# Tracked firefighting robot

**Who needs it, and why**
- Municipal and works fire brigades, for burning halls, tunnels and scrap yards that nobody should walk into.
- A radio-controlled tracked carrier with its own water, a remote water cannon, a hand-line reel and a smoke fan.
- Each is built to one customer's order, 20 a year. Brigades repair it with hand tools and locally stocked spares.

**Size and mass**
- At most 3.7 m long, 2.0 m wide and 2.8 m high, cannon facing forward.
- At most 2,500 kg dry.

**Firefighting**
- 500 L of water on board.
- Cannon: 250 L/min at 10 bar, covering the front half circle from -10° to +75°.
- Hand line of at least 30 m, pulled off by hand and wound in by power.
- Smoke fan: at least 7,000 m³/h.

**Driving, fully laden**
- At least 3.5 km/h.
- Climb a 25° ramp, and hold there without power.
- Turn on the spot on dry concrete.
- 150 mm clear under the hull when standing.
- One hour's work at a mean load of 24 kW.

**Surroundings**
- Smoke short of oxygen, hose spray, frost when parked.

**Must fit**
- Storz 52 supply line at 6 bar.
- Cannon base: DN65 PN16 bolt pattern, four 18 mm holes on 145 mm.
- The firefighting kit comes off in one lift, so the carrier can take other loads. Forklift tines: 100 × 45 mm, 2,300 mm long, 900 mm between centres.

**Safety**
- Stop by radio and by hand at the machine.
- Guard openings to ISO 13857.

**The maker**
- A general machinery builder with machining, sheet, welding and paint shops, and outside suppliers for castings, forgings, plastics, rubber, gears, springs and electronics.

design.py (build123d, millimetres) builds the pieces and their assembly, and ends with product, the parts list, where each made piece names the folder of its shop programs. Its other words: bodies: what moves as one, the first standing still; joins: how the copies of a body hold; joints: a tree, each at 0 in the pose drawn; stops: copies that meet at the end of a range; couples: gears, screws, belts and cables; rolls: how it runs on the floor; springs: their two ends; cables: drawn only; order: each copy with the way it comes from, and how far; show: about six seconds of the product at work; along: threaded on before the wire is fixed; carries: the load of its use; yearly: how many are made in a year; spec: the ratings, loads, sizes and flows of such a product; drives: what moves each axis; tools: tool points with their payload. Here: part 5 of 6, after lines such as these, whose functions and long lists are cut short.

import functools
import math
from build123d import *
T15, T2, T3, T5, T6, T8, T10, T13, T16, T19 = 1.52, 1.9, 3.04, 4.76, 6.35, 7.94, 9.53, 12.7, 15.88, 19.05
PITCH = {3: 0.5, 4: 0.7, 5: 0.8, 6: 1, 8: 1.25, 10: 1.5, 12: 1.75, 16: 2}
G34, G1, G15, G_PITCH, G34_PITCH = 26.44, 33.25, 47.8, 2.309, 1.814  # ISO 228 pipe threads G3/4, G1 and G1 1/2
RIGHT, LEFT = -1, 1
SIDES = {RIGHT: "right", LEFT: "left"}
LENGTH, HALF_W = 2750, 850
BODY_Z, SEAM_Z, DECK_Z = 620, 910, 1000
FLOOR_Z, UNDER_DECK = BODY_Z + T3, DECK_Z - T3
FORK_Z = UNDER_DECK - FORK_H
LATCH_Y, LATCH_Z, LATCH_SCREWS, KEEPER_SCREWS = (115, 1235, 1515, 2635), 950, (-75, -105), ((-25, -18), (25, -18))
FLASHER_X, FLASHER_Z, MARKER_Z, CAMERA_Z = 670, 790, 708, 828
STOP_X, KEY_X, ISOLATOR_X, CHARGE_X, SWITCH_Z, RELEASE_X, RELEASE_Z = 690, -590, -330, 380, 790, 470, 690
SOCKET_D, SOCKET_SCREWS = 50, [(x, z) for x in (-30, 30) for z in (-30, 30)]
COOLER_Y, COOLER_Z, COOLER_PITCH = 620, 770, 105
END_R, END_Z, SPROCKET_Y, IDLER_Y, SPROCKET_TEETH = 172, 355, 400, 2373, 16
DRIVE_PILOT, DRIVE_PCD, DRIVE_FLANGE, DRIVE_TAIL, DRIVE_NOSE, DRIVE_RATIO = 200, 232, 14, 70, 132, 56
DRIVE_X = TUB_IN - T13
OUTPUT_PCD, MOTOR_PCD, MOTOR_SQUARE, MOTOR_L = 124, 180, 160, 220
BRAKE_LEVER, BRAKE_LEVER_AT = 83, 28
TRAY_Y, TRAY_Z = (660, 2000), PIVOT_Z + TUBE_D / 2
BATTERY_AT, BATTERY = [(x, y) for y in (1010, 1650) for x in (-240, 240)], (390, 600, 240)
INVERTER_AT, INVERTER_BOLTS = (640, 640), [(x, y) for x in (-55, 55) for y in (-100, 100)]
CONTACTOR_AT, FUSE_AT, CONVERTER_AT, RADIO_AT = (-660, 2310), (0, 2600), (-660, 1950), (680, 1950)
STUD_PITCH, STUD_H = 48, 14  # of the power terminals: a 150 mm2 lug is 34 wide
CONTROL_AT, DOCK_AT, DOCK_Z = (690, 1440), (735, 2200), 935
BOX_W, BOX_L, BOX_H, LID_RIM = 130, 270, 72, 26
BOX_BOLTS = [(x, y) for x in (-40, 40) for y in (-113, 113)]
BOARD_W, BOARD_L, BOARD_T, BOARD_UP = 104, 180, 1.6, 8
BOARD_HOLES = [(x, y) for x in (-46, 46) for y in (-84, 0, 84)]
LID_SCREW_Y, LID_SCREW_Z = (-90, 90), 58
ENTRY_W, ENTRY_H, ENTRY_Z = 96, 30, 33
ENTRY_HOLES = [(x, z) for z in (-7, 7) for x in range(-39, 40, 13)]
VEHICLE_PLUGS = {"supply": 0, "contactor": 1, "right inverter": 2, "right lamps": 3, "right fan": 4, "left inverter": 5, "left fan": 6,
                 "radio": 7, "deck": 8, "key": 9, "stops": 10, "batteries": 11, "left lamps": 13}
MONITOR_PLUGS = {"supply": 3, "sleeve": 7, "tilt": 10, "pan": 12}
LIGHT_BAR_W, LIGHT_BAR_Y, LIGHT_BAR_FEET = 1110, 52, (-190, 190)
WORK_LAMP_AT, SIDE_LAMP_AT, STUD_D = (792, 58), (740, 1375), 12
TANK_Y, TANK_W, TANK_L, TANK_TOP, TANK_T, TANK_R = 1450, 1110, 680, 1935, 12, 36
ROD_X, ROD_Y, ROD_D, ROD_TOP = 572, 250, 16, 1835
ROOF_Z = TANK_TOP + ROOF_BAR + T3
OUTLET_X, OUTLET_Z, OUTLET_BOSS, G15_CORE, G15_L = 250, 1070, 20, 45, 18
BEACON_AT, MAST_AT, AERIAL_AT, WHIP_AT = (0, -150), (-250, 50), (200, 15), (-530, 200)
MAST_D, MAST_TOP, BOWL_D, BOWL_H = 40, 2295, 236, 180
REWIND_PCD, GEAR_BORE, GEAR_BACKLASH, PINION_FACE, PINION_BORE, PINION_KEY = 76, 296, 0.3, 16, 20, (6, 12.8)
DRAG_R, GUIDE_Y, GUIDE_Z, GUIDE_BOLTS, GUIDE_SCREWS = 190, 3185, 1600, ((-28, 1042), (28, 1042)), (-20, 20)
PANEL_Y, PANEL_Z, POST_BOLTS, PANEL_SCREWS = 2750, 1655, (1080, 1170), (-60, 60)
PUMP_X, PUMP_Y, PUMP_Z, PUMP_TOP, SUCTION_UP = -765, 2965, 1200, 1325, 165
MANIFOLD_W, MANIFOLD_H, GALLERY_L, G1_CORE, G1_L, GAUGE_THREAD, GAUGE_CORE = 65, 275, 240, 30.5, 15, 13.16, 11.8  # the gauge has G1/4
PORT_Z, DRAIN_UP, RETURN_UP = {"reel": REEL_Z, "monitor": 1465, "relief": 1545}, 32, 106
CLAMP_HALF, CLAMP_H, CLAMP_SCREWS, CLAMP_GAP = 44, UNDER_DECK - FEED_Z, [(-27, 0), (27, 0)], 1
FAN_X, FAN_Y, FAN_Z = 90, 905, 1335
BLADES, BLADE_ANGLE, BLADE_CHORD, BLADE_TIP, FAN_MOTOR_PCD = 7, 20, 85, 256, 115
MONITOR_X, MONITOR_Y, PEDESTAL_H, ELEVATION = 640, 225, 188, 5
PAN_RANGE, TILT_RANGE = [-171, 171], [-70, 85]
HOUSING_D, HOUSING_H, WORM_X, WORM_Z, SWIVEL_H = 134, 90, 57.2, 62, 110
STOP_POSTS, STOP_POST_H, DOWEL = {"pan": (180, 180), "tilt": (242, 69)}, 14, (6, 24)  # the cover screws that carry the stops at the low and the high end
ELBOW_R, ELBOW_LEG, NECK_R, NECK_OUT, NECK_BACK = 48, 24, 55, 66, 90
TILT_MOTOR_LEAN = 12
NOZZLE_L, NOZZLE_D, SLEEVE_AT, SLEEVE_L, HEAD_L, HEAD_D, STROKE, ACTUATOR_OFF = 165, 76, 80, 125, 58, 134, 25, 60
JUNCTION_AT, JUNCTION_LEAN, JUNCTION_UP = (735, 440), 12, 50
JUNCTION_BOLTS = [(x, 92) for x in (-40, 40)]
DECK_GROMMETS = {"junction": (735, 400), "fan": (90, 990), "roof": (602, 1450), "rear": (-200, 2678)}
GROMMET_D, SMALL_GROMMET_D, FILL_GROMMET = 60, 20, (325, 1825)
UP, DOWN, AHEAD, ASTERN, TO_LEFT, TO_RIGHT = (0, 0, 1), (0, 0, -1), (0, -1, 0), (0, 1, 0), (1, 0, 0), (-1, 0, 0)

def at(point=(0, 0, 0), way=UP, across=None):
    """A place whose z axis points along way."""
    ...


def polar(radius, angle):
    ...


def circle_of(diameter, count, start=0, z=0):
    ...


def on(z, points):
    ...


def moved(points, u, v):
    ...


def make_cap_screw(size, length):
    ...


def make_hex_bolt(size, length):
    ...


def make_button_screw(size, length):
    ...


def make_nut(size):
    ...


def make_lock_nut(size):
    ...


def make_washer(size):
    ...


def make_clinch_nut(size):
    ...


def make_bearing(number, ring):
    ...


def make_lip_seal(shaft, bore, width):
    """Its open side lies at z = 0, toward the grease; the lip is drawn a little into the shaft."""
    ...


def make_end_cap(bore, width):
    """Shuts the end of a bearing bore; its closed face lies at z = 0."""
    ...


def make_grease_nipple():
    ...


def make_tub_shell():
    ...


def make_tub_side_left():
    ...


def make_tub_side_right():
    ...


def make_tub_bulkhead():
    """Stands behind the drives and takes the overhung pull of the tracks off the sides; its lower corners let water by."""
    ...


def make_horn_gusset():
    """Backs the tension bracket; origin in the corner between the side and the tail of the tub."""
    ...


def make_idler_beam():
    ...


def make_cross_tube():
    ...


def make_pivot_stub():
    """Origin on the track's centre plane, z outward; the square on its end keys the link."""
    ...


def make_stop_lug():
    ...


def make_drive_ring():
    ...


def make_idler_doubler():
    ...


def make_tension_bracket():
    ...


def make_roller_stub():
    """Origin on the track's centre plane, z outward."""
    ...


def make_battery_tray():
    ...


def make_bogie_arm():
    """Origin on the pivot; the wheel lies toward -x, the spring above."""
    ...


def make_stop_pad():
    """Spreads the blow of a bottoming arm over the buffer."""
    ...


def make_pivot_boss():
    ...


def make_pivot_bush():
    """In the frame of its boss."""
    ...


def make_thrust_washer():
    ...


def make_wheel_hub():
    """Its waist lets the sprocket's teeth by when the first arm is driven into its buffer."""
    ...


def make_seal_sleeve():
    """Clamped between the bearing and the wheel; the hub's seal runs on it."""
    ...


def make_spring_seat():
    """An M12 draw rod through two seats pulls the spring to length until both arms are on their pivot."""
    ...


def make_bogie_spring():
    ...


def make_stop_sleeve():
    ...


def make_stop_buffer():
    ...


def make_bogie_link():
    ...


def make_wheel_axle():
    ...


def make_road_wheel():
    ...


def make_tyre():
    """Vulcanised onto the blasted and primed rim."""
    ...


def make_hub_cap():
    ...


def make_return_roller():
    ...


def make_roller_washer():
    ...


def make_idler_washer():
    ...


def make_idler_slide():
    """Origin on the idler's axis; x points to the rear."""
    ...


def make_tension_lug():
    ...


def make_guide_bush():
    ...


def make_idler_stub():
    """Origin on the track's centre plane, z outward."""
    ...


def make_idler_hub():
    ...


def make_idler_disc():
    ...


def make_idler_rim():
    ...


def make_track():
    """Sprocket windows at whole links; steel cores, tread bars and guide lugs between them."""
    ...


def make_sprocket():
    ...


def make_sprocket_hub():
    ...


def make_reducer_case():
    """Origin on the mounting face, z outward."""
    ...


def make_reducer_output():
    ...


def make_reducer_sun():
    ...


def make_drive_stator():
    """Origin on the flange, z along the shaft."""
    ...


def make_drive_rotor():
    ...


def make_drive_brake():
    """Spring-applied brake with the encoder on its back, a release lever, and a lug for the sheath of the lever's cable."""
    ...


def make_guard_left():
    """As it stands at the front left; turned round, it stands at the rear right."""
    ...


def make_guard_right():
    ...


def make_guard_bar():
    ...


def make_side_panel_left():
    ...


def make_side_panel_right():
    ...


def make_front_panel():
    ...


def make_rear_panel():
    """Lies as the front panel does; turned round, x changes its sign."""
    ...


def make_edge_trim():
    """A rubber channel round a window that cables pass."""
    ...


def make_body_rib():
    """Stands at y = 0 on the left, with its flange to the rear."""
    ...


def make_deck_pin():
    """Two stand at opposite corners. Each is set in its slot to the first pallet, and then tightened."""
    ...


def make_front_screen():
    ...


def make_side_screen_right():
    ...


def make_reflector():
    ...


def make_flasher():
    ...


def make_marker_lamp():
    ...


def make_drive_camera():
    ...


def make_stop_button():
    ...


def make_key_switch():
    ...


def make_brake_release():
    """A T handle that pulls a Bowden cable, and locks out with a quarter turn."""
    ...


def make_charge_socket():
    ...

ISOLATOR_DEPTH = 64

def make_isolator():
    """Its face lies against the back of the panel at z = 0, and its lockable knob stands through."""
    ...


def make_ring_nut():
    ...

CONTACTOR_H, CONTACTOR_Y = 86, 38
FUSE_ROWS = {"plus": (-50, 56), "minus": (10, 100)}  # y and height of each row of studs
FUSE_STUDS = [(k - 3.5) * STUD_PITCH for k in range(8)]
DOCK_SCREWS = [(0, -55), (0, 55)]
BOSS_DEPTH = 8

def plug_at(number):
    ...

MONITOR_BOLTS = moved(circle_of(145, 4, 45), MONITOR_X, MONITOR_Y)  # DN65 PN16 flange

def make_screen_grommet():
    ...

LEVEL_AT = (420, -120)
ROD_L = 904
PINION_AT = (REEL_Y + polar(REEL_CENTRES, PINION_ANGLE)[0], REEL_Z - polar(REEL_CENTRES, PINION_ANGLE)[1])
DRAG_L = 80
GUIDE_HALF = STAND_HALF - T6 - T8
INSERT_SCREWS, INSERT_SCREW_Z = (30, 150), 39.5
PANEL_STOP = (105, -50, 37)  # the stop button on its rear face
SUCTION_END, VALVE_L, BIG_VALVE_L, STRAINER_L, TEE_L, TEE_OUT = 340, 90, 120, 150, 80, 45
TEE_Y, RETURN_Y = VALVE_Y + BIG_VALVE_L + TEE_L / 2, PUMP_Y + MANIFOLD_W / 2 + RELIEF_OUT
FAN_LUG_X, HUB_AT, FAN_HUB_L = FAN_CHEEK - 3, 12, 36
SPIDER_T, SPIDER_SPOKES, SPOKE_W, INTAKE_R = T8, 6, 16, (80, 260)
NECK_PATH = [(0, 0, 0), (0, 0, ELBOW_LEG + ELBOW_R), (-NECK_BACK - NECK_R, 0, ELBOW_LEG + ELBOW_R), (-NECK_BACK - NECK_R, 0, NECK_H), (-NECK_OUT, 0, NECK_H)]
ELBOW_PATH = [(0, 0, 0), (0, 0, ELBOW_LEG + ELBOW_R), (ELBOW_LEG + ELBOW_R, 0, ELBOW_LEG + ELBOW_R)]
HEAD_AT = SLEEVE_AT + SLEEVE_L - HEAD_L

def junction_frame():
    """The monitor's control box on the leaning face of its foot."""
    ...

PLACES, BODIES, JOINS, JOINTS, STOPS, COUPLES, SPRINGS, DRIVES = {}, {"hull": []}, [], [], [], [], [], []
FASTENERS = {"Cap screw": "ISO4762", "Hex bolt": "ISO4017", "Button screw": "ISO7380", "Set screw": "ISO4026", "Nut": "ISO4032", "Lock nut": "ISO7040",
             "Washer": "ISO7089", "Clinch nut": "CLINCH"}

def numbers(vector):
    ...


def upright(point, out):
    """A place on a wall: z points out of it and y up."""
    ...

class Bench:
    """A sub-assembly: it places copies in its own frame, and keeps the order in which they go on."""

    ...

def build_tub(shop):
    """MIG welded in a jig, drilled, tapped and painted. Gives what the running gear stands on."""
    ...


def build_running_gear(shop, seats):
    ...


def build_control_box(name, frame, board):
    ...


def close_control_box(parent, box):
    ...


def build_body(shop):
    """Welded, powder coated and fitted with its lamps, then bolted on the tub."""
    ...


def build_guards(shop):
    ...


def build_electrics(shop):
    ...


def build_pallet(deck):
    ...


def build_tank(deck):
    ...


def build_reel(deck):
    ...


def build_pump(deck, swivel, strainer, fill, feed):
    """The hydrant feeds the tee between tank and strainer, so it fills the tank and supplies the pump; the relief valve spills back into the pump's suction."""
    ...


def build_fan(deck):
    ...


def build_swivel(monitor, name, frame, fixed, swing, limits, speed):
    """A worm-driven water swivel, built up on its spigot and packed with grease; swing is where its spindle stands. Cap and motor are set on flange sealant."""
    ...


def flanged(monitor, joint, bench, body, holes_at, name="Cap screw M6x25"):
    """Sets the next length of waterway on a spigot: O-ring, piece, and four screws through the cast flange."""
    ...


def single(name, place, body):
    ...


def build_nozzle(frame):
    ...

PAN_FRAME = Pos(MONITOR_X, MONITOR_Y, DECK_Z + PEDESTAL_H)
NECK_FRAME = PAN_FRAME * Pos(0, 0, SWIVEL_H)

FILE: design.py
TILT_JOINT = NECK_FRAME * at(NECK_PATH[-1], TO_LEFT)
TILT_FRAME = TILT_JOINT * Rot(0, 0, TILT_MOTOR_LEAN)
ELBOW_FRAME = TILT_JOINT * Pos(0, 0, SWIVEL_H) * Rot(0, 0, 180 - ELEVATION)
NOZZLE_FRAME = ELBOW_FRAME * at(ELBOW_PATH[-1], TO_LEFT, UP)


def build_monitor(deck):
    monitor = Bench("monitor")
    monitor.put("Pedestal", Pos(MONITOR_X, MONITOR_Y, DECK_Z))
    monitor.put("Pipe seal", Pos(MONITOR_X, MONITOR_Y, DECK_Z + 76), DOWN, 90)
    build_swivel(monitor, "pan", PAN_FRAME, "hull", 0, PAN_RANGE, 24)
    flanged(monitor, NECK_FRAME, single("Gooseneck", NECK_FRAME, "pan"), "pan", 1)
    # By the absolute encoders, which count turns of the knobs too, the controller holds the nozzle above -35 over the pan motor and its worm case, and above -15 over the monitor's box,
    # and shuts the valve when it points at the tank
    build_swivel(monitor, "tilt", TILT_FRAME, "pan", 180 - ELEVATION - TILT_MOTOR_LEAN, TILT_RANGE, 10)
    flanged(monitor, ELBOW_FRAME, single("Outlet elbow", ELBOW_FRAME, "tilt"), "tilt", 1)
    flanged(monitor, NOZZLE_FRAME, build_nozzle(NOZZLE_FRAME), "tilt", -1)
    deck.mount(monitor, UP, 120)
    for side in SIDES:
        pair = [p for p in MONITOR_BOLTS if side * (p[0] - MONITOR_X) > 0]
        deck.bolts("Hex bolt M16x55", on(DECK_Z + 18, pair), UP, 18 + T3 + T8, path=[(0, 0, 58), (side * 260, 0, 0)])
    place = Pos(*JUNCTION_AT, DECK_Z)
    foot, frame = Bench("junction foot", place), junction_frame()
    foot.clinch(6, [(frame * Pos(*p, -T3)).position for p in BOX_BOLTS], -frame.z_axis.direction, foot.put("Junction foot"))
    box = build_control_box("monitor box", place * frame, "Monitor board")
    foot.mount(box, frame.z_axis.direction, 40)
    close_control_box(foot, box)
    deck.mount(foot, UP)
    deck.bolts("Hex bolt M8x20", on(DECK_Z + T3, moved(JUNCTION_BOLTS, *JUNCTION_AT)), UP, 2 * T3)


def build_vehicle():
    shop, deck = Bench("vehicle"), Bench("deck")
    build_running_gear(shop, build_tub(shop))
    build_body(shop)
    build_guards(shop)
    build_electrics(shop)
    feed = build_pallet(deck)
    strainer, fill = build_tank(deck)
    build_pump(deck, build_reel(deck), strainer, fill, feed)
    build_fan(deck)
    build_monitor(deck)
    shop.mount(deck, UP, 350)
    for side in SIDES:
        for y in LATCH_Y:
            shop.put("Latch", upright((side * HALF_W, y, LATCH_Z), (side, 0, 0)), [(0, 0, 7), (side * 60, 0, 0)])
        shop.screws("Button screw M6x12", [(side * (HALF_W + 3), y, LATCH_Z + z) for y in LATCH_Y for z in LATCH_SCREWS], (side, 0, 0))
    return shop.steps


def copies(name, piece):
    return [place * piece for place in PLACES[name]]


ORDER = build_vehicle()


# ---------------------------------------------------------------- materials, finishes and bought parts

RED, BLACK, BEIGE = "#c8202c paint", "#1c1c1e paint", "#dccba0 plastic"
S235, S355, C45, INOX, ALU, ALU_SHEET = "mild steel S235", "structural steel S355", "steel C45", "stainless steel 304", "aluminium 6061-T6", "aluminium 5052-H32"


def made(material, finish, *names, **words):
    return {name: {"folder": name.lower().replace(" ", "_"), "material": material, "finish": finish, **words} for name in names}


def bought(what, material, finish, grams, *threads, **words):
    return {"bought": what, "material": material, "finish": finish, "grams": grams, **({"threads": [t for group in threads for t in group]} if threads else {}), **words}


def threads(size, points, way, length, male=False, pitch=None):
    return [{"male": male, "d": size, "pitch": pitch or PITCH[size], "from": numbers(p), "to": numbers(Vector(p) + Vector(way) * length)} for p in points]


ORIGIN = [(0, 0, 0)]
STUD = threads(STUD_D, ORIGIN, DOWN, 20, True)
G1_MALE = threads(G1, ORIGIN, DOWN, G1_L, True, G_PITCH)
NECK = threads(22, ORIGIN, DOWN, 30, True, 1.5)
REDUCER = "planetary reducer 56:1, 2500 N m, flange output in taper roller bearings behind a face seal"
DRIVE_MOTOR = "permanent-magnet motor 48 V 7 kW, 20 N m at 3400 rpm, with winding sensor, IP67"
MONITOR_MOTOR = "gear motor 24 V 60 W, 3 N m at 180 rpm and 3.8 A, with multiturn absolute encoder (SSI, no battery), IP67"
REWIND_MOTOR = "gear motor 48 V 350 W, 16 N m at 206 rpm, with built-in drive and a clutch that is open without current, IP67"
FAN_MOTOR = "brushless motor 48 V 2.2 kW, 2900 rpm, with built-in drive, CAN and enable input, IP66"
TANK_VALVE, REEL_VALVE, MONITOR_VALVE = "ball valve G1 1/2, male and female", "ball valve G1 with 25 mm hose tail", "spring-return motor ball valve G1 with hose tail, 24 V 15 W"
ACTUATOR, SWIVEL, FLANGE_UNIT = "linear actuator 24 V 10 W, 150 N, 25 mm, IP67", "rotary union G3/4, 90 degrees", "flange bearing UCF207 with set screws"
LIGHT_BAR, WORK_LAMP, BEACON = "LED light bar 24 V 120 W, IP68", "LED work lamp 24 V 27 W, IP68", "LED beacon 24 V 18 W"
SIDE_LAMP, CAMERA, PANEL = "LED work lamp 24 V 15 W, IP68", "day and thermal camera head on a satellite aerial dome, 24 V 20 W", "pump control panel 24 V 5 W, IP67"
STEEL, IRON, PLASTIC, RUBBER, BRASS = "mild steel S235", "cast iron", "PA6", "rubber EPDM", "brass CW617N"

PIECES = {
    **made(S235, BLACK, "Tub shell", "Tub bulkhead", "Horn gusset", "Battery tray", "Guard left", "Guard right", "Guard bar", "Idler disc", "Idler rim", "Front screen",
           "Side screen left", "Side screen right", "Tank tray", "Reel stand left", "Reel stand right", "Panel post", "Pump platform", "Mast plate", "Mast tube",
           "Mast gusset", "Mast cap", "Fan band", "Fan hoop", "Fan ring", "Fan rear guard", "Fan front guard", "Fan lug", "Pinion guard",
           "Gear guard band", "Gear guard ring", "Guide post", "Hose stay"),
    **made(S355, BLACK, "Tub side left", "Tub side right", "Idler beam", "Cross tube", "Pivot stub", "Stop lug", "Drive ring", "Idler doubler", "Tension bracket", "Roller stub",
           "Bogie arm", "Stop pad", "Pivot boss", "Wheel hub", "Spring seat", "Bogie link", "Idler slide", "Tension lug", "Idler stub"),
    **made(S355, "zinc steel", "Stop sleeve"),
    **made(C45, "zinc steel", "Wheel axle", "Guide bush", "Roller washer", "Idler washer", "Deck pin", "Reel gear", "Reel pinion"),
    **made(C45, BLACK, "Sprocket hub"),
    **made("wear steel 450 HB", BLACK, "Sprocket"),
    **made("spring steel", BLACK, "Bogie spring"),
    **made("acetal (POM)", "black plastic", "Thrust washer", "Friction washer"),
    **made("rubber NR", "black rubber", "Tyre"),
    **made("TPU", "black rubber", "Stop buffer"),
    **made("foam", "black rubber", "Lid gasket"),
    **made(ALU, "#2a2a2c paint", "Road wheel", "Hub cap", "Return roller", "Idler hub", "Roof bar", "Nozzle body", "Nozzle sleeve"),
    **made(S235, RED, "Side panel left", "Side panel right", "Front panel", "Rear panel", "Hatch cover", "Body rib", "Deck plate", "Fork tube", "Deck joist", "Deck outrigger",
           "Deck leg", "Ring brace", "Ring gusset", "Monitor doubler", "Reel tie", "Reel drum", "Reel disc", "Reel hoop", "Gear stud", "Fan cheek left", "Fan cheek right", "Fan handle", "Fan stay"),
    **made(INOX, "stainless steel", "Seal sleeve", "Junction foot", "Feed pipe", "Feed tail", "Feed spigot", "Drain boss", "Inlet pipe", "Inlet nipple",
           "Swivel spindle", "Stop post", "Nozzle baffle", "Reel shaft", "Reel journal", "Reel riser", "Reel tail"),
    **made("PP", BEIGE, "Tank floor", "Tank top", "Tank wall", "Tank baffle", "Tank web", "Tank spigot", "Filler neck"),
    **made(ALU_SHEET, "#2a2a2c paint", "Roof"),
    **made(ALU_SHEET, "aluminium", "Fan blade"),
    **made(ALU_SHEET, "#c4c4c0 paint", "Fan cap"),
    **made(ALU, "aluminium", "Impeller hub"),
    **made(ALU, "#9c1620 paint", "Pedestal", "Gear housing", "Gear cover", "Worm cap", "Override knob"),
    **made("aluminium A356", "#9c1620 paint", "Gooseneck", "Outlet elbow"),
    **made("brass C360", "brass", "Manifold"),
    **made("stainless steel 420", "stainless steel", "Worm"),
    **made("FR4", "green plastic", "Vehicle board", "Monitor board"),
    **{name: {"bought": f"{FASTENERS[name.rpartition(' ')[0]]} {name.rpartition(' ')[2]}"} for name in PLACES if name.rpartition(" ")[0] in FASTENERS},
    **{f"Bearing {number} {ring}": {"bought": f"BEARING {number}"} for number in ("6002", "6204", "6205") for ring in ("inner", "outer")},
    **{f"Bearing {number} {ring}": bought(f"sealed ball bearing {number}-2RS", "bearing steel 100Cr6", "steel", round(grams * share))
       for number, grams in (("6207", 290), ("6209", 420), ("6910", 130)) for ring, share in (("inner", 0.35), ("outer", 0.65))},
    **{f"Lip seal {size}": bought(f"lip seal {size} with dust lip", "rubber NBR", "black rubber", grams) for size, grams in (("12x22x5", 3), ("32x52x7", 16), ("45x55x4", 5), ("55x85x8", 45))},
    **{f"End cap {size}": bought(f"bore end cap {size}", "rubber NBR", "black rubber", grams) for size, grams in (("72x9", 35), ("80x10", 45))},
    "Grease nipple": bought("grease nipple DIN 71412 A M6", STEEL, "zinc steel", 3, threads(6, ORIGIN, DOWN, 5.5, True)),
    "Tie rod": {"bought": f"ROD M{ROD_D}x{ROD_L}", "finish": "blackened steel"},
    "Flange seal": {"bought": "ORING 42x3", "material": RUBBER},
    "Spindle seal": {"bought": "ORING 44x2.5", "material": RUBBER},
    "Neck seal": {"bought": "ORING 52x2.5", "material": "rubber NBR"},
    "Cover seal": {"bought": "ORING 96x2", "material": "rubber NBR"},
    "Dowel": bought(f"hardened dowel pin ISO 8734 {DOWEL[0]} x {DOWEL[1]}, type C", "stainless steel 420", "stainless steel", 5),
    "Worm wheel": bought("throated worm wheel in CuSn12, module 2, 45 teeth, bored 50 with keyway", "phosphor bronze", "bronze", 630),
    "Pipe seal": {"bought": "ORING 41x3", "material": RUBBER},
    "Pivot bush": bought("bush ISO 4379 45 x 55 x 60 in CuSn12, with grease groove", "phosphor bronze", "bronze", 400),
    "Cap screw M8x50": {"bought": "ISO4762 M8x50", "material": INOX, "finish": "stainless steel"},
    "Shoulder screw": bought("shoulder screw ISO 7379 12 x 12, M10", "alloy steel 42CrMo4", "blackened steel", 37, threads(10, [(0, 0, -12)], DOWN, 16, True)),
    "Tube plug": bought("ribbed plug for 25 x 2 tube", "LDPE", "black plastic", 4),
    "Edge trim": bought("edge protector for 5 mm sheet", RUBBER, "black rubber", 20),
    "Key": bought("parallel key DIN 6885 A 6x6x20", C45, "steel", 5),
    "Circlip": bought("circlip DIN 471 50x2", "spring steel", "blackened steel", 10, flexible=True),
    "Coupling nut": bought("coupling nut DIN 6334 M16", STEEL, "blackened steel", 115, threads(16, [(0, 0, -24)], UP, 48)),
    "Ring nut": bought("panel nut M22x1.5", PLASTIC, "black plastic", 4, threads(22, ORIGIN, UP, 7, pitch=1.5)),
    "Track": bought("rubber track 280 x 72 x 72 with steel cords and cores", "rubber NR", "#2c2c2c rubber", 88000),
    "Reducer case": bought(REDUCER, IRON, BLACK, 19000, threads(10, circle_of(MOTOR_PCD, 4, 45, -DRIVE_TAIL), UP, 22)),
    "Reducer output": bought(REDUCER, "alloy steel 42CrMo4", "blackened steel", 12000, threads(12, circle_of(OUTPUT_PCD, 8, z=DRIVE_NOSE), DOWN, 28)),
    "Reducer sun": bought(REDUCER, "case-hardening steel 16MnCr5", "steel", 1000),
    "Drive stator": bought(DRIVE_MOTOR, ALU, "dark grey paint", 18000, threads(6, circle_of(112, 3, z=-MOTOR_L), UP, 14)),
    "Drive rotor": bought(DRIVE_MOTOR, C45, "steel", 8000),
    "Drive brake": bought("spring-applied brake 24 V 35 W, 32 N m, with release lever, release switch and encoder", STEEL, "zinc steel", 3800),
    "Battery": bought("LiFePO4 battery 51.2 V 150 Ah, 200 A, with breaker, management, thermistors and CAN, IP67", ALU, "#30445c paint", 64800),
    "Inverter": bought("motor inverter 48 V, 180 A rated, 450 A peak, CAN, IP67", ALU, "dark grey plastic", 2800),
    "Contactor": bought("twin main contactor 600 A with link bar and barrier, coils 24 V 6 W, with precharge, IP67", PLASTIC, "black plastic", 1600),
    "Isolator": bought("lockable battery isolator 600 A, IP67", PLASTIC, "red plastic", 800, threads(6, on(0, SOCKET_SCREWS), DOWN, 14)),
    "Fuse box": bought("fuse and busbar box 80 V: 2 x 355 A, 160 A, 2 x 63 A, 40 A, with 250 A contactor for the deck, IP67", PLASTIC, "dark grey plastic", 4500),
    "Converter": bought("DC converter 48 V to 24 V, 1000 W, with fused outputs and remote on, IP67", ALU, "aluminium", 1900),
    "Radio": bought("radio modem 24 V 15 W, 5.8 GHz with 868 MHz stop channel and video inputs, IP67", ALU, "dark grey paint", 700),
    "Dock socket": bought("floating docking socket on a pedestal, 2 x 250 A, 2 x 70 A, 24 signal and 3 coaxial contacts, two pairs self-shorting, finger-safe, IP67 open and mated", PLASTIC, "dark grey plastic", 1600),
    "Dock plug": bought("docking plug with lamp relays, fuses and pilot contact, 2 x 250 A, 2 x 70 A, 24 signal and 3 coaxial contacts, IP67", PLASTIC, "dark grey plastic", 800, threads(6, on(0, DOCK_SCREWS), DOWN, 14)),
    "Cooling fan": bought("fan 120 x 38, 24 V 12 W, IP68", PLASTIC, "black plastic", 380),
    "Control box": bought("stainless enclosure 130 x 270 x 78 with gland cut-out, IP66", INOX, "stainless steel", 1100, threads(3, on(BOARD_UP, BOARD_HOLES), DOWN, 6),
                          *[threads(4, [(side * BOX_W / 2, y, LID_SCREW_Z) for y in LID_SCREW_Y], (-side, 0, 0), BOSS_DEPTH) for side in SIDES]),
    "Control lid": bought("lid for stainless enclosure 130 x 270, IP66", INOX, "stainless steel", 680),

    "Sealing washer": bought("bonded sealing washer M6", INOX, "stainless steel", 0.5),
    "Spring stack": bought("stack of 24 disc springs DIN 2093 B 31.5", "spring steel", "blackened steel", 135),
    "Cable entry": bought("cable entry plate for 14 cables, IP66", "TPE", "black rubber", 20),
    "Grommet": bought("membrane grommet for a 60 mm hole", RUBBER, "black rubber", 10),
    "Screen grommet": bought("grommet for a 20 mm hole in 2 mm sheet", RUBBER, "black rubber", 2),
    "Roof grommet": bought("grommet for a 20 mm hole in 3 mm sheet", RUBBER, "black rubber", 2),
    "Stop button": bought("emergency stop button 22 mm, two break contacts", PLASTIC, "red plastic", 80, NECK),
    "Key switch": bought("key switch 22 mm, two poles, 60 V 6 A", PLASTIC, "black plastic", 150, NECK),
    "Brake release": bought("locking T handle for a Bowden cable, 22 mm", STEEL, "#e0b000 plastic", 250, NECK),
    "Charge socket": bought("flanged charging socket 58 V 80 A, two poles for 16 mm2, with cap, IP67", PLASTIC, "black plastic", 420),
    "Flasher": bought("blue LED flasher 24 V 12 W", "PC", "#24407c plastic", 260, STUD),
    "Marker lamp": bought("LED position lamp 24 V 2 W", "PC", "#77707c plastic", 90, STUD),
    "Drive camera": bought("driving camera 24 V 3 W, IP69K", ALU, "#4a4458 paint", 110, STUD),
    "Reflector": bought("self-adhesive reflector 60 x 28", "acrylic", "#80101a plastic", 10),
    "Work lamp": bought(WORK_LAMP, ALU, BLACK, 620, STUD),
    "Work lamp lens": bought(WORK_LAMP, "PC", "#b4b8bc plastic", 50),
    "Side lamp": bought(SIDE_LAMP, ALU, BLACK, 320, STUD),
    "Side lamp lens": bought(SIDE_LAMP, "PC", "#c8ccd0 plastic", 40),
    "Light bar": bought(LIGHT_BAR, ALU, BLACK, 4600, threads(STUD_D, [(x, 0, 0) for x in LIGHT_BAR_FEET], DOWN, 20, True)),
    "Light bar lens": bought(LIGHT_BAR, "PC", "#a4acc0 plastic", 350),
    "Beacon base": bought(BEACON, PLASTIC, "black plastic", 350, STUD),
    "Beacon lens": bought(BEACON, "PC", "#e8940c plastic", 350),
    "Camera dome": bought(CAMERA, "ASA", "white plastic", 1500, STUD),
    "Camera head": bought(CAMERA, ALU, "dark grey paint", 2000),
    "Radio aerial": bought("glass-fibre aerial 5.8 GHz", PLASTIC, "#a8a8a0 plastic", 450, STUD),
    "Whip aerial": bought("aerial 868 MHz", PLASTIC, "dark grey plastic", 120, STUD),
    "Latch": bought("adjustable over-centre latch with safety catch, 7 kN", STEEL, "#a81820 paint", 420),
    "Latch keeper": bought("keeper for an over-centre latch", STEEL, "#a81820 paint", 65),
    "Lashing ring": bought("weld-on lashing ring with holding spring, 15 kN", STEEL, "#a81820 paint", 450),
    "Pipe clamp": bought("pipe clamp base for 42.4 mm, with feet", ALU, "aluminium", 260, threads(5, on(CLAMP_GAP, CLAMP_SCREWS), UP, 16)),
    "Clamp cap": bought("pipe clamp cap for 42.4 mm", ALU, "aluminium", 90),
    "Filler cap": bought("vented push-on tank cap 160", "TPE", "black plastic", 280),
    "Level sensor": bought("ultrasonic level sensor G3/4, 24 V 1 W", "PVC", "black plastic", 90, threads(G34, ORIGIN, DOWN, TANK_T + 4, True, G34_PITCH)),
    "Tank valve": bought(TANK_VALVE, BRASS, "brass", 1300, threads(G15, ORIGIN, DOWN, G15_L, True, G_PITCH), threads(G15, [(0, 0, BIG_VALVE_L)], DOWN, 20, pitch=G_PITCH)),
    "Tank valve ball": bought(TANK_VALVE, INOX, "red paint", 450),
    "Reel valve": bought(REEL_VALVE, BRASS, "brass", 600, G1_MALE),
    "Reel valve ball": bought(REEL_VALVE, INOX, "black paint", 200),
    "Monitor valve": bought(MONITOR_VALVE, BRASS, "dark grey paint", 1400, G1_MALE),
    "Monitor valve ball": bought(MONITOR_VALVE, INOX, "stainless steel", 180),
    "Fill valve": bought(MONITOR_VALVE, BRASS, "dark grey paint", 1400, G1_MALE),
    "Fill valve ball": bought(MONITOR_VALVE, INOX, "stainless steel", 180),
    "Suction tee": bought("tee G1 1/2 male and female, with G1 branch", BRASS, "brass", 950, threads(G15, ORIGIN, DOWN, 18, True, G_PITCH),
                          threads(G15, [(0, 0, TEE_L)], DOWN, 20, pitch=G_PITCH), threads(G1, [(TEE_OUT, 0, TEE_L / 2)], TO_RIGHT, G1_L + 4, pitch=G_PITCH)),
    "Drain valve": bought("automatic drain valve G1/4, open under 0.4 bar", BRASS, "brass", 70, threads(GAUGE_THREAD, ORIGIN, DOWN, 11, True, 1.337)),
    "Drain cock": bought("hand drain cock G1/4, 16 bar", BRASS, "brass", 70, threads(GAUGE_THREAD, ORIGIN, DOWN, 11, True, 1.337)),
    "Relief valve": bought("relief valve G1 with hose tail, 12 bar", BRASS, "brass", 700, G1_MALE),
    "Strainer": bought("Y strainer G1 1/2, 80 mesh, with hose tail", BRASS, "brass", 1500, threads(G15, ORIGIN, DOWN, 18, True, G_PITCH)),
    "Pressure gauge": bought("pressure gauge 16 bar with 4-20 mA sender, G1/4", INOX, "stainless steel", 260, threads(GAUGE_THREAD, ORIGIN, DOWN, 11, True, 1.337)),
    "Pump": bought("self-priming four-stage pump 250 L/min at 10 bar, with non-return valve and drain plug, 48 V 7.5 kW motor, built-in drive with CAN and enable input, IP66",
                   INOX, "#2c3828 paint", 58000, threads(G1, [(0, 0, PUMP_TOP - PUMP_Z)], UP, G1_L, True, G_PITCH)),
    "Pump panel": bought(PANEL, ALU, BLACK, 1300, threads(8, [(y, 0, 0) for y in PANEL_SCREWS], UP, 16), threads(22, [PANEL_STOP], TO_RIGHT, 48, pitch=1.5)),
    "Pump display": bought(PANEL, "PC", "#e4e4e4 plastic", 100),
    "Suction hose": bought("spiral suction hose 42 mm", RUBBER, "black rubber", 2300),
    "Monitor hose": bought("pressure hose 42 mm, 16 bar", RUBBER, "black rubber", 2000),
    "Hydrant hose": bought("pressure hose 42 mm, 16 bar", RUBBER, "black rubber", 1000),
    "Link hose": bought("pressure hose 25 mm, 16 bar", RUBBER, "black rubber", 210),
    "Return hose": bought("pressure hose 25 mm, 16 bar", RUBBER, "black rubber", 240),
    "Hose grommet": bought("grommet for a 63 mm hole in 5 mm sheet", RUBBER, "black rubber", 12),
    "Hose guide": bought("four-roller hose guide for a 600 mm reel", INOX, "stainless steel", 4800,
                         *[threads(8, [(side * GUIDE_HALF, 0, z) for z in GUIDE_SCREWS], (-side, 0, 0), 14) for side in SIDES]),
    "Drag brake": bought("spring-loaded drag brake M16, 150 N on a plastic pad", STEEL, "zinc steel", 100, threads(16, [(0, 0, DRAG_L)], DOWN, DRAG_L - 8, True)),
    "Large hose clip": bought("heavy-duty bolt hose clip 52-55, 20 wide", INOX, "stainless steel", 22, flexible=True),
    "Small hose clip": bought("worm-drive hose clip 30-45", INOX, "stainless steel", 10, flexible=True),
    "Reel hose clip": bought("worm-drive hose clip 25-40", INOX, "stainless steel", 10, flexible=True),
    "Hydrant coupling": bought("Storz 52 coupling, G1 1/2 female", ALU, "#55555a paint", 450, threads(G15, ORIGIN, UP, 22, pitch=G_PITCH)),
    "Reel hose": bought("booster hose 25 mm x 38 m", RUBBER, "#202022 rubber", 33000),
    "Branch nozzle": bought("twist branch nozzle with 25 mm tail and ferrule", BRASS, "brass", 420),
    "Bearing flange": bought(FLANGE_UNIT, IRON, "#6a6a72 paint", 1050),
    "Bearing insert": bought(FLANGE_UNIT, "bearing steel 100Cr6", "steel", 450, *[threads(8, [(*polar(24, angle), INSERT_SCREW_Z)], (*polar(-1, angle), 0), 7) for angle in INSERT_SCREWS]),
    "Shaft plug": bought("hexagon plug G3/4", BRASS, "brass", 110, threads(G34, ORIGIN, DOWN, 14, True, G34_PITCH)),
    "Swivel stem": bought(SWIVEL, INOX, "stainless steel", 250, threads(G34, ORIGIN, DOWN, 14, True, G34_PITCH)),
    "Swivel body": bought(SWIVEL, BRASS, "chrome", 1100),
    "Rewind motor": bought(REWIND_MOTOR, ALU, RED, 5200, threads(6, circle_of(REWIND_PCD, 4), UP, 14)),
    "Rewind shaft": bought(REWIND_MOTOR, C45, "steel", 170),
    "Fan stator": bought(FAN_MOTOR, ALU, BLACK, 6000, threads(8, circle_of(FAN_MOTOR_PCD, 4, 45), DOWN, 16)),
    "Fan rotor": bought(FAN_MOTOR, C45, "steel", 3000, threads(10, [(0, 0, SPIDER_T + HUB_AT + FAN_HUB_L - 0.5)], DOWN, 22)),
    "Fan wire guard": bought("welded wire finger guard for a 500 mm axial fan, 8 mm gaps, six eyes", STEEL, BLACK, 650),
    "Star knob": bought("star knob M10 x 22", PLASTIC, "black plastic", 50, threads(10, ORIGIN, DOWN, 22, True)),
    "Monitor motor": bought(MONITOR_MOTOR, ALU, "#c42c34 paint", 950),
    "Monitor motor shaft": bought(MONITOR_MOTOR, INOX, "stainless steel", 15),
    "Nozzle actuator": bought(ACTUATOR, ALU, "#2a2a2c paint", 220),
    "Nozzle rod": bought(ACTUATOR, INOX, "stainless steel", 50, threads(5, [(0, -ACTUATOR_OFF, HEAD_AT)], DOWN, 14)),
}
PIECES["Tension lug"]["threads"] = threads(16, ORIGIN, UP, T19)


# ---------------------------------------------------------------- wiring
# Each run is tied to the frame every 300 and on both sides of a grommet; the ties, lugs and plugs are not drawn

def along(points, radius):
    """Points and directions on straight runs with rounded corners."""
    points = [Vector(p) for p in points]
    legs = [b - a for a, b in zip(points, points[1:])]
    wanted = [0, *[radius * math.tan(math.radians(a.get_angle(b)) / 2) for a, b in zip(legs, legs[1:])], 0]
    room = [min(1, (leg.length - 1) / max(a + b, 1)) for leg, a, b in zip(legs, wanted, wanted[1:])]
    reach = [want * min(room[max(k - 1, 0):k + 1]) for k, want in enumerate(wanted)]
    return [[numbers(p), numbers(leg.normalized())] for k, leg in enumerate(legs)
            for p in (points[k] + leg.normalized() * reach[k], points[k + 1] - leg.normalized() * reach[k + 1])]


def cable(d, finish, fixed, bend=5, coil=(), **moving):
    """A run on the hull, then a run on each moving body; between them the cable hangs slack, or is a coil that stretches."""
    runs = [[[body.replace("_", " "), *point] for point in along(points, bend * d)] for body, points in {"hull": fixed, **moving}.items()]
    return {"d": d, "finish": f"{finish} rubber", "through": [*runs[0], *coil, *[point for run in runs[1:] for point in run]]}


def placed(frame, points):
    return [tuple((frame * Pos(p)).position) for p in points]


def from_board(frame, plugs, name, out=25):
    """From a plug on the board, over the others, and out through the cable entry."""
    (x, y), z = plug_at(plugs[name]), ENTRY_Z + ENTRY_HOLES[plugs[name]][1]
    crest, wall = (48 if z < ENTRY_Z else 60), -BOX_L / 2
    return placed(frame, [(x, y, BOARD_UP + 6), (x, y, crest), (x, wall + 48, crest), (x, wall + 14, z), (x, wall - out, z)])


def from_vehicle(name, y):
    return from_board(Pos(*CONTROL_AT, FLOOR_Z), VEHICLE_PLUGS, name, CONTROL_AT[1] - BOX_L / 2 - y)


def from_monitor(name, out):
    return from_board(Pos(*JUNCTION_AT, DECK_Z) * junction_frame(), MONITOR_PLUGS, name, out)


def across(y, side, high=660):
    """Over the batteries toward one side."""
    low = TRAY_Z + T3 + BATTERY[2] + 9
    return [(-side * 485, y, high), (-side * 400, y, low), (side * 400, y, low), (side * 485, y, high)]


def from_fuses(row, number, d, y, lug=0):
    """From a stud of the fuse box forward to y; a second lug lies on the first."""
    offset, top = FUSE_ROWS[row]
    return [(FUSE_STUDS[number], v, FLOOR_Z + top + STUD_H + d / 2 + lug * d) for v in (FUSE_AT[1] + offset, y)]


def from_converter(x, end, out, z=24):
    return [(CONVERTER_AT[0] + x, CONVERTER_AT[1] + end * y, FLOOR_Z + z) for y in (78, 78 + out)]


def power_cables():
    cell, pole, post = TRAY_Z + T3 + BATTERY[2] + 29.5, FLOOR_Z + CONTACTOR_H + STUD_H + 10.5, FLOOR_Z + 87.5
    (cx, cy), (ix, iy), (dx, dy), cables = CONTACTOR_AT, INVERTER_AT, DOCK_AT, []
    isolator = lambda side, z, y: [(ISOLATOR_X + side * STUD_PITCH / 2, v, SWITCH_Z + z) for v in (y, LENGTH - T3 - ISOLATOR_DEPTH - STUD_H)]
    for side, (x, _) in zip(SIDES, BATTERY_AT):
        plus, minus = ([(x + offset, y - 250, cell) for _, y in BATTERY_AT[::2]] for offset in (-120, 120))
        cables += [cable(15, "red", plus), cable(15, "black", minus)]
        cables.append(cable(15, "red", [plus[1], (x - 120, 1990, cell), (-354, 2390 - side * 12, 590 + side * 20), *isolator(RIGHT, side * 8, 2460 - side * 12)]))
        cables.append(cable(15, "black", [minus[1], (x + 120, 1940, cell), *from_fuses("minus", 1 if side == RIGHT else 6, 15, 2080)[::-1]]))
    cables.append(cable(21, "red", [*from_fuses("plus", 0, 21, 2440, 1), *isolator(LEFT, 0, 2440)]))
    for number, end, y in ((0, 1, cy + CONTACTOR_Y), (1, -1, cy - 20)):
        cables.append(cable(21, "red", [*from_fuses("plus", number, 21, y), (-460, y, pole), *[(cx + u, cy + end * CONTACTOR_Y, pole) for u in (90, STUD_PITCH / 2)]]))
    for side in SIDES:
        for row, finish, offset in (("plus", "red", -24), ("minus", "black", 24)):
            x, y, lane = side * ix + offset, 900 + side * offset / 2, 35 + side * offset / 2
            way = [(side * lane, 1900, 575), (side * lane, y, 575), (side * 400, y, 575), (side * 490, y, post)]
            cables.append(cable(15, finish, [*from_fuses(row, 3 + (side == LEFT), 15, 2050), *way, (x, y, post), (x, iy + 60, post)]))
        for k in (-1, 0, 1):
            x, y, box = side * (ix + 36 * k), SPROCKET_Y - 26 * k, side * (DRIVE_X - DRIVE_TAIL - 125)
            cables.append(cable(13, "orange", [(x, iy - 60, post - 1), (x, y, post - 1), (box, y, post - 1), (box, y, END_Z + 118)]))
        brake = side * (DRIVE_X - DRIVE_TAIL - MOTOR_L - 30)
        cables.append(cable(8, "green", [(side * (ix - 12), iy, FLOOR_Z + 80), (side * (ix - 12), iy, 760), (brake, SPROCKET_Y, 760), (brake, SPROCKET_Y, END_Z + 48)]))
    for k, (row, number, d, finish) in enumerate((("plus", 5, 13, "red"), ("plus", 6, 13, "orange"), ("minus", 7, 15, "black"))):
        start = from_fuses(row, number, d, 2380 + 22 * k)
        cables.append(cable(d, finish, [*start, *[(dx - 30 + 30 * k, y, start[0][2]) for y in (start[1][1], dy + 75)]]))
    cables.append(cable(10, "orange", [*from_fuses("plus", 2, 10, 2150), (-560, 2150, 698), *from_converter(-40, 1, 110)[::-1]]))
    cables.append(cable(20, "orange", [*from_fuses("plus", 7, 20, 2465), (CHARGE_X, 2465, SWITCH_Z), (CHARGE_X, LENGTH - 50, SWITCH_Z)]))
    cables.append(cable(10, "red", [*from_converter(40, 1, 84), (485, 2112, 647), (600, dy - 40, 660), (dx - 50, dy - 40, 660)]))
    supply = from_vehicle("supply", 1265)
    cables.append(cable(7, "red", [*supply, (470, 1265, 660), (470, 1800, 660), *across(1900, RIGHT)[1:], (-540, 1820, 660), *from_converter(40, -1, 58)[::-1]]))
    return cables


def release_cables():
    """A Bowden cable from each handle on the rear panel to the lever of its brake."""
    lever, z = DRIVE_X - DRIVE_TAIL - MOTOR_L - BRAKE_LEVER_AT - 4, END_Z - BRAKE_LEVER
    return [cable(7, "black", [(side * x, y, up) for x, y, up in ((RELEASE_X, LENGTH - 45, RELEASE_Z), (RELEASE_X, 2480, RELEASE_Z), (465, 2300, 600), (465, 640, 600),
                                                                 (15, 470, 620), (15, SPROCKET_Y, z), (lever, SPROCKET_Y, z))], bend=14) for side in SIDES]


def signal_cables():
    (ix, iy), (rx, ry), (dx, dy), cables = INVERTER_AT, RADIO_AT, DOCK_AT, []
    for side, name in SIDES.items():
        for k, what in enumerate(("inverter", "lamps", "fan")):
            y, lane = 1160 - 14 * k, {"inverter": (610, 800), "lamps": (712, 790), "fan": (749, 740)}[what]
            x, z = side * lane[0], lane[1]
            start = from_vehicle(f"{name} {what}", y) + ([] if side == LEFT else [*across(y - 60, RIGHT, 670)[:3], (-500, y - 60, 700), (-560, y - 60, z)])
            end = {"inverter": [(x, iy + 80, z), (side * (ix + 12), iy, z), (side * (ix + 12), iy, FLOOR_Z + 80)],
                   "lamps": [(x, 200, z), (side * FLASHER_X, 100, z), (side * FLASHER_X, 20, FLASHER_Z)], "fan": [(x, COOLER_Y + 60, z)]}[what]
            cables.append(cable(6, "grey", [*start, (x, 1070 if side == LEFT else y - 60, z), *end]))
        cables.append(cable(5, "grey", [(side * FLASHER_X, y, z) for y, z in ((20, FLASHER_Z), (56, FLASHER_Z), (56, MARKER_Z), (20, MARKER_Z))]))
    plugs = [(x, y - 250, TRAY_Z + T3 + BATTERY[2] + 16) for x, y in (BATTERY_AT[k] for k in (3, 1, 0, 2))]
    over = lambda p: (p[0], p[1], 600)
    cables.append(cable(6, "violet", [*from_vehicle("batteries", 1235), (440, 1235, 660), over(plugs[0]), plugs[0]]))
    cables += [cable(6, "violet", [a, over(a), over(b), b]) for a, b in zip(plugs, plugs[1:])]
    coil = [(-570, 1205, 730), (-570, CONTACTOR_AT[1] - 90, 730), *[(x, CONTACTOR_AT[1] - 66, 640) for x in (-570, CONTACTOR_AT[0] + 45)]]
    cables.append(cable(6, "grey", [*from_vehicle("contactor", 1205), *across(1205, RIGHT, 650), *coil]))
    aft = lambda name, x, z: [*from_vehicle(name, 1250), (x, 1250, z), (x, 1780, z)]
    button = lambda side: [(side * STOP_X, y, SWITCH_Z) for y in (2620, LENGTH - 45)]
    cables.append(cable(6, "yellow", [*aft("stops", 590, 790), (590, 2540, 790), *button(LEFT)]))
    cables.append(cable(6, "yellow", [(STOP_X - 6, LENGTH - 45, SWITCH_Z), (STOP_X - 6, 2620, SWITCH_Z + 36), (-STOP_X, 2620, SWITCH_Z + 36), button(RIGHT)[1]]))
    cables.append(cable(6, "yellow", [(x, y, SWITCH_Z) for x, y in ((STOP_X + 6, LENGTH - 45), (STOP_X + 6, 2640), (dx, 2540), (dx, dy + 75))]))
    pilot = [(dx, dy + 75), (dx, 2445), (240, 2445), (240, FUSE_AT[1]), (FUSE_STUDS[-1] + STUD_PITCH / 2, FUSE_AT[1])]
    cables.append(cable(5, "grey", on(660, pilot)))
    key = lambda x: [(KEY_X + x, y, SWITCH_Z) for y in (2600, LENGTH - 50)]
    cables.append(cable(6, "grey", [*aft("key", 580, 770), (580, 2300, 770), (450, 2360, 835), (-450, 2530, 835), *key(4)]))
    cables.append(cable(6, "grey", [*from_converter(0, 1, 40, 36), (-640, 2090, 780), (KEY_X - 4, 2400, 780), *key(-4)]))
    cables.append(cable(6, "grey", [*aft("radio", 600, 700), (rx - 36, 1830, 648), (rx - 36, ry - 70, 648)]))
    cables.append(cable(7, "grey", [*aft("deck", 605, 740), (605, dy - 40, 740), (dx - 50, dy - 40, 740)]))
    cables += [cable(5, "black", [(rx + x, ry + 70, 655), (rx + x, 2060, 655), (dx + x, dy - 105, 700), (dx + x, dy - 75, 700)]) for x in (-36, -24, 30)]
    cables.append(cable(5, "black", [(0, 20, CAMERA_Z), (0, 130, CAMERA_Z), (470, 300, 660), (470, 1840, 640), (560, ry, 648), (rx - 50, ry, 648)]))
    return cables


def deck_cables():
    (dx, dy), cables, lanes = DOCK_AT, [], []
    under, level = FORK_Z - 14, FORK_Z + 8

    def from_dock(end):
        """Out of the plug's front or rear face, and in under the feed pipe and the fork tube."""
        k = lanes.count(end)
        lanes.append(end)
        x, y = dx - 40 + (16 if end > 0 else 7) * k, dy + end * (120 + 16 * k if end > 0 else 150 + 9 * k)
        return [(x, dy + end * 75, 955), (x, y, 955), (x - 20, y + end * 55, under - 25), (320 - 9 * k, y + end * 55, under - 25)]

    def forward(y, side):
        """Along the middle of the pallet, and out under a fork tube."""
        start = from_dock(-1)
        x = start[-1][0]
        return [*start, (x, 1840, level), (x, y + 80, level), (x, y, under - 4), (side * 565, y, under - 4)] if side else [*start, (x, 1840, level), (x, y, level)]

    gx, gy = DECK_GROMMETS["rear"]
    to_pump = lambda x: [(gx + x, 2783, 1140), (gx + x, 2783, 1330), (PUMP_X + 470 + 2 * x, PUMP_Y - 110, 1330), (PUMP_X + 470 + 2 * x, PUMP_Y - 110, PUMP_Z + 50)]
    to_panel = [(gx, 2783, 1140), (gx, 2795, 1270), (-690, 2795, 1270), (-690, 2795, PANEL_Z - 92)]
    to_reel = [(gx, 2760, 1140), (gx, 2765, 1245), (-560, 2795, 1245), (-730, 2795, 1245), (-730, PINION_AT[0] + 41, PINION_AT[1])]
    for x, y, d, finish, end in ((14, 0, 13, "red", to_pump(14)), (-14, 0, 13, "black", to_pump(-14)), (0, 15, 8, "grey", to_panel), (0, -15, 9, "orange", to_reel)):
        low = 860 - 2 * y + x
        cables.append(cable(d, finish, [*from_dock(1), (gx + x, gy + y - 120, low), (gx + x, gy + y, low), (gx + x, gy + y, 1050), *end]))
    gx, gy = DECK_GROMMETS["fan"]
    for x, y, d, finish in ((-6, 1045, 13, "orange"), (12, 1020, 6, "grey")):
        cables.append(cable(d, finish, [*from_dock(1), (gx + x, 2300 + 2 * x, level - 6), (gx + x, gy, level - 6), (gx + x, gy, 1040)],
                            fan_tilt=[(gx + 150, y, FAN_Z - 60), (gx + 150, y, FAN_Z), (gx + 72, y, FAN_Z)]))
    cables.append(cable(6, "grey", [*from_dock(-1), (FILL_GROMMET[0], 1900, level), *[(*FILL_GROMMET, z) for z in (level, OUTLET_Z)], (FILL_GROMMET[0], TEE_Y - 104, OUTLET_Z)]))
    cables.append(cable(5, "black", [*forward(200, 0), (LIGHT_BAR_FEET[1], 130, level), *[(LIGHT_BAR_FEET[1], LIGHT_BAR_Y, z) for z in (level, DECK_Z - 20)]]))
    for (x, y), back in ((WORK_LAMP_AT, 110), (SIDE_LAMP_AT, 0)):
        for side in SIDES:
            way = [(side * 680, y + back, under - 4), (side * x, y, 945)] if back else [(side * x, y, under - 4)]
            cables.append(cable(5, "black", [*forward(y + back, side), *way, (side * x, y, DECK_Z - 20)]))
    gx, gy = DECK_GROMMETS["roof"]
    for k, (place, top) in enumerate(((BEACON_AT, ROOF_Z - 20), (LEVEL_AT, 0), (AERIAL_AT, ROOF_Z - 20), (MAST_AT, MAST_TOP - 20), (WHIP_AT, ROOF_Z - 20))):
        y, crest, (u, v) = gy + 7 * (k - 2), TANK_TOP + 3, (place[0], TANK_Y + place[1])
        rise = [*forward(y, LEFT)[:-1], (gx - 13, y, under - 4), (gx - 13, y, 1060), (gx - 22, y, 1200), (gx - 22, y, crest + 8 * (not top))]
        end = [(500, TANK_Y - 60 + 7 * k, crest), (230, TANK_Y - 60 + 7 * k, crest), (u, v, crest), (u, v, top)] if top else [(520, v, crest + 8), (u + 24, v, crest + 8)]
        cables.append(cable(5, "black", rise + end))
    entry = from_monitor("supply", 140)
    cables.append(cable(7, "black", [*forward(480, LEFT), (entry[-1][0], 480, under - 4), *entry[::-1]]))
    cables.append(cable(6, "black", [(-690, 2700, PANEL_Z - 92), (-690, 2700, 1400), *[(-690, PINION_AT[0], PINION_AT[1] + z) for z in (100, 48)]]))
    cables.append(cable(6, "black", [(-690, PANEL_Y + 105, 1615), (-690, PUMP_Y - 15, 1615), (-690, PUMP_Y - 15, PORT_Z["monitor"] + 104)]))
    cables.append(cable(6, "grey", [(-690, 2835, PANEL_Z - 92), (-690, 2835, 1310), (PUMP_X + 400, 2835, 1310), (PUMP_X + 400, 2835, PUMP_Z + 50)]))
    cables.append(cable(5, "black", [(-690, PANEL_Y + 105, 1650), (-690, PUMP_Y, 1650), (PUMP_X + 16, PUMP_Y, 1650)]))
    return cables


CORD_Y, CORD_Z, CORD_R, CORD_PITCH, CORD_TURNS = 513, 1335, 22, 16, 7


def coiled(y):
    """A retractile cord from the top of the box's foot to the pan body. Its 970 of cable stretch to 560 round the gooseneck at either stop, above the pan motor and the knob."""
    points = []
    for k in range(4 * CORD_TURNS + 1):
        u, v = polar(CORD_R, 90 * k)
        way = Vector(-v, -CORD_PITCH / 2 / math.pi, u).normalized()
        points.append(["pan" if k > 2 * CORD_TURNS else "hull", numbers((MONITOR_X + u, y - CORD_PITCH * k / 4, CORD_Z + v)), numbers(way)])
    return points


def monitor_cables():
    low, motor, x = DECK_Z + 22, HOUSING_D / 2 + 90, MONITOR_X + CORD_R
    out = lambda name: from_monitor(name, 35)
    rise = lambda y: [(x, y - 63, low + 60), (x, y, CORD_Z - 70), (x, y, CORD_Z - 20)]
    front, rear, length = CORD_Y - CORD_PITCH / 2, CORD_Y, CORD_PITCH * CORD_TURNS
    # The sleeve's cable goes over to the nozzle on the tilt axis, where tilting only twists it
    axis = -ELBOW_LEG - ELBOW_R
    nozzle = [(50, 0, axis), (15, 0, axis), (40, -45, -35), (25, -100, 15), (0, -ACTUATOR_OFF - 50, 70), (0, -ACTUATOR_OFF - 13, 70)]
    return [cable(7, "black", [*out("pan"), (780, 330, low), (780, 200, low), *placed(PAN_FRAME, [(WORM_X, -motor + 30, -80), (WORM_X, -motor + 30, WORM_Z - 28)])]),
            cable(7, "black", [*out("tilt"), (720, 355, low), (x - 8, 360, low), *rise(front)], coil=coiled(front),
                  pan=[(x, front - length - 3, CORD_Z + 15), (x - 6, front - length - 6, CORD_Z + 60), *placed(TILT_FRAME, [(WORM_X + 28, 40 - motor, WORM_Z)])]),
            cable(5, "black", [*out("sleeve"), (690, 372, low), (x - 4, 378, low), *rise(rear)], coil=coiled(rear),
                  pan=[(x, rear - length, CORD_Z + 15), (x + 6, rear - length, CORD_Z + 90), (690, 330, 1450), (840, 290, 1460)], tilt=placed(NOZZLE_FRAME, nozzle))]


# Rails
#   Battery, 51.2 V: four packs in parallel, 800 A; 70 mm2 cables to the isolator on the rear panel, and 150 mm2 on to the fuse box behind the hatch. No stud has
#     more than two lugs. Charged at 58 V, 60 A through the socket (63 A fuse, 2 x 16 mm2).
#   Drive bus, 51.2 V: 565 A with every load at its rating, behind the two 600 A contactors in series (150 mm2); fused at 355 A to each inverter (70 mm2),
#     160 A to the pump (35 mm2) and 63 A to the fan (2 x 10 mm2) and the reel (15 A fuse in the docking plug, 2 x 2.5 mm2). The deck's loads return through one
#     cable of 70 mm2. The docking plug's pilot contact passes 24 V from the vehicle board to the coil of the deck's contactor in the fuse box (grey cable from the
#     socket, 2 x 0.75 mm2), so the open socket is off the drive bus.
#   Auxiliary, 24 V, 42 A: from the converter (40 A fuse), which the key switch's second pole turns on; 5 A to the vehicle board, 35 A to the deck through the
#     docking plug, on finger-safe contacts.
# Loads
#   Track motors, 180 A rated and limited to 360 A: an inverter each, three 50 mm2 phases. Brake (1.5 A), its release switch, encoder and winding sensor: the same
#     inverter, green cable; it doesn't drive while a brake is released by hand.
#   Inverters and batteries: CAN and enable from the vehicle board. Contactor coils, 0.5 A: its two stop relays.
#   Stop buttons, two on the rear panel (yellow cable) and one on the pump panel (its grey cable to the docking plug, and a yellow one from the socket to the left
#     rear button; with the pallet off, the socket's self-shorting pairs close the loop): both channels in series in the coil circuits of the stop relays; so is the
#     radio's stop contact. A stop cuts the drive bus and the enable line: tracks, pump, fan, reel and monitor lose their power, the brakes close, and the springs
#     of both motor valves shut them. Key switch: vehicle board.
#   Flashers, position lamps (1.2 A) and cooling fans (1 A): switched outputs of the vehicle board. Radio, 0.6 A: vehicle board; cameras and aerials: radio.
#   Light bar (5 A), work and side lamps (3.5 A) and beacon (0.8 A): relays in the docking plug, switched by the vehicle board. Level sensor: vehicle board.
#   Pump, 150 A, and reel motor, 9 A: built-in drives on the drive bus, each with a CAN and enable cable from the pump panel. The panel starts the pump, holds its
#     pressure by the gauge's sender, and stops it when the tank is empty and no hydrant feeds it. Smoke fan, 45 A: likewise, with its own cable from the docking plug.
#   Monitor valve and fill valve, 0.6 A each: pump panel, through a relay on the enable line; the fill valve's cable goes by way of the docking plug. It shuts
#     when the tank is full.
#   Pan and tilt motors, 3.8 A rated and limited to 5.5 A, with their absolute encoders, and the sleeve's actuator (0.4 A): three bridges on the monitor board
#     (12 A fuse), on CAN and the enable line. The hull and the deck carry no current, and nothing on board is above 60 V.
CABLES = power_cables() + release_cables() + signal_cables() + deck_cables() + monitor_cables()

if __name__ == "__main__":
    assembly = Compound(children=[
        *copies("Tub shell", make_tub_shell()),  # Tub shell
        *copies("Tub side right", make_tub_side_right()),  # Tub side right
        *copies("Tub side left", make_tub_side_left()),  # Tub side left
        *copies("Cross tube", make_cross_tube()),  # Cross tube
        *copies("Tub bulkhead", make_tub_bulkhead()),  # Tub bulkhead
        *copies("Battery tray", make_battery_tray()),  # Battery tray
        *copies("Clinch nut M6", make_clinch_nut(6)),  # Clinch nut M6
        *copies("Drive ring", make_drive_ring()),  # Drive ring
        *copies("Idler doubler", make_idler_doubler()),  # Idler doubler
        *copies("Horn gusset", make_horn_gusset()),  # Horn gusset
        *copies("Tension bracket", make_tension_bracket()),  # Tension bracket
        *copies("Pivot stub", make_pivot_stub()),  # Pivot stub
        *copies("Stop lug", make_stop_lug()),  # Stop lug
        *copies("Roller stub", make_roller_stub()),  # Roller stub
        *copies("Idler beam", make_idler_beam()),  # Idler beam
        *copies("Bogie arm", make_bogie_arm()),  # Bogie arm
        *copies("Pivot boss", make_pivot_boss()),  # Pivot boss
        *copies("Wheel hub", make_wheel_hub()),  # Wheel hub
        *copies("Spring seat", make_spring_seat()),  # Spring seat
        *copies("Stop pad", make_stop_pad()),  # Stop pad
        *copies("Pivot bush", make_pivot_bush()),  # Pivot bush
        *copies("Grease nipple", make_grease_nipple()),  # Grease nipple
        *copies("Wheel axle", make_wheel_axle()),  # Wheel axle
        *copies("Lip seal 45x55x4", make_lip_seal(45, 55, 4)),  # Lip seal 45x55x4
        *copies("Bearing 6205 inner", make_bearing("6205", "inner")),  # Bearing 6205 inner
        *copies("Bearing 6205 outer", make_bearing("6205", "outer")),  # Bearing 6205 outer
        *copies("Seal sleeve", make_seal_sleeve()),  # Seal sleeve
        *copies("Lip seal 32x52x7", make_lip_seal(32, 52, 7)),  # Lip seal 32x52x7
        *copies("Road wheel", make_road_wheel()),  # Road wheel
        *copies("Tyre", make_tyre()),  # Tyre
        *copies("Hub cap", make_hub_cap()),  # Hub cap
        *copies("Cap screw M10x40", make_cap_screw(10, 40)),  # Cap screw M10x40
        *copies("Bogie spring", make_bogie_spring()),  # Bogie spring
        *copies("Thrust washer", make_thrust_washer()),  # Thrust washer
        *copies("Stop sleeve", make_stop_sleeve()),  # Stop sleeve
        *copies("Stop buffer", make_stop_buffer()),  # Stop buffer
        *copies("Bogie link", make_bogie_link()),  # Bogie link
        *copies("Idler washer", make_idler_washer()),  # Idler washer
        *copies("Hex bolt M12x25", make_hex_bolt(12, 25)),  # Hex bolt M12x25
        *copies("Hex bolt M16x180", make_hex_bolt(16, 180)),  # Hex bolt M16x180
        *copies("Reducer case", make_reducer_case()),  # Reducer case
        *copies("Reducer output", make_reducer_output()),  # Reducer output
        *copies("Reducer sun", make_reducer_sun()),  # Reducer sun
        *copies("Cap screw M10x25", make_cap_screw(10, 25)),  # Cap screw M10x25
        *copies("Drive stator", make_drive_stator()),  # Drive stator
        *copies("Drive rotor", make_drive_rotor()),  # Drive rotor
        *copies("Drive brake", make_drive_brake()),  # Drive brake
        *copies("Cap screw M6x20", make_cap_screw(6, 20)),  # Cap screw M6x20
        *copies("Cap screw M10x30", make_cap_screw(10, 30)),  # Cap screw M10x30
        *copies("Sprocket hub", make_sprocket_hub()),  # Sprocket hub
        *copies("Sprocket", make_sprocket()),  # Sprocket
        *copies("Hex bolt M12x100", make_hex_bolt(12, 100)),  # Hex bolt M12x100
        *copies("Return roller", make_return_roller()),  # Return roller
        *copies("Bearing 6204 inner", make_bearing("6204", "inner")),  # Bearing 6204 inner
        *copies("Bearing 6204 outer", make_bearing("6204", "outer")),  # Bearing 6204 outer
        *copies("Roller washer", make_roller_washer()),  # Roller washer
        *copies("Hex bolt M10x20", make_hex_bolt(10, 20)),  # Hex bolt M10x20
        *copies("End cap 80x10", make_end_cap(80, 10)),  # End cap 80x10
        *copies("Idler slide", make_idler_slide()),  # Idler slide
        *copies("Idler stub", make_idler_stub()),  # Idler stub
        *copies("Tension lug", make_tension_lug()),  # Tension lug
        *copies("Guide bush", make_guide_bush()),  # Guide bush
        *copies("Hex bolt M16x55", make_hex_bolt(16, 55)),  # Hex bolt M16x55
        *copies("Lock nut M16", make_lock_nut(16)),  # Lock nut M16
        *copies("Hex bolt M16x130", make_hex_bolt(16, 130)),  # Hex bolt M16x130
        *copies("Idler hub", make_idler_hub()),  # Idler hub
        *copies("Bearing 6209 inner", make_bearing("6209", "inner")),  # Bearing 6209 inner
        *copies("Bearing 6209 outer", make_bearing("6209", "outer")),  # Bearing 6209 outer
        *copies("Idler disc", make_idler_disc()),  # Idler disc
        *copies("Idler rim", make_idler_rim()),  # Idler rim
        *copies("Hex bolt M10x25", make_hex_bolt(10, 25)),  # Hex bolt M10x25
        *copies("Bearing 6207 inner", make_bearing("6207", "inner")),  # Bearing 6207 inner
        *copies("Bearing 6207 outer", make_bearing("6207", "outer")),  # Bearing 6207 outer
        *copies("Lip seal 55x85x8", make_lip_seal(55, 85, 8)),  # Lip seal 55x85x8
        *copies("End cap 72x9", make_end_cap(72, 9)),  # End cap 72x9
        *copies("Track", make_track()),  # Track
        *copies("Side panel right", make_side_panel_right()),  # Side panel right

        *copies("Body rib", make_body_rib()),  # Body rib
        *copies("Side panel left", make_side_panel_left()),  # Side panel left
        *copies("Front panel", make_front_panel()),  # Front panel
        *copies("Rear panel", make_rear_panel()),  # Rear panel
        *copies("Edge trim", make_edge_trim()),  # Edge trim
        *copies("Deck pin", make_deck_pin()),  # Deck pin
        *copies("Washer M12", make_washer(12)),  # Washer M12
        *copies("Reflector", make_reflector()),  # Reflector
        *copies("Flasher", make_flasher()),  # Flasher
        *copies("Nut M12", make_nut(12)),  # Nut M12
        *copies("Marker lamp", make_marker_lamp()),  # Marker lamp
        *copies("Drive camera", make_drive_camera()),  # Drive camera
        *copies("Stop button", make_stop_button()),  # Stop button
        *copies("Ring nut", make_ring_nut()),  # Ring nut
        *copies("Key switch", make_key_switch()),  # Key switch
        *copies("Brake release", make_brake_release()),  # Brake release
        *copies("Charge socket", make_charge_socket()),  # Charge socket
        *copies("Cap screw M6x16", make_cap_screw(6, 16)),  # Cap screw M6x16
        *copies("Isolator", make_isolator()),  # Isolator
        *copies("Button screw M6x12", make_button_screw(6, 12)),  # Button screw M6x12
        *copies("Lock nut M10", make_lock_nut(10)),  # Lock nut M10
        *copies("Guard bar", make_guard_bar()),  # Guard bar
        *copies("Guard right", make_guard_right()),  # Guard right
        *copies("Guard left", make_guard_left()),  # Guard left
        *copies("Front screen", make_front_screen()),  # Front screen
        *copies("Screen grommet", make_screen_grommet()),  # Screen grommet
        *copies("Cap screw M6x10", make_cap_screw(6, 10)),  # Cap screw M6x10
        *copies("Side screen right", make_side_screen_right()),  # Side screen right
        *copies("Clinch nut M4", make_clinch_nut(4)),  # Clinch nut M4
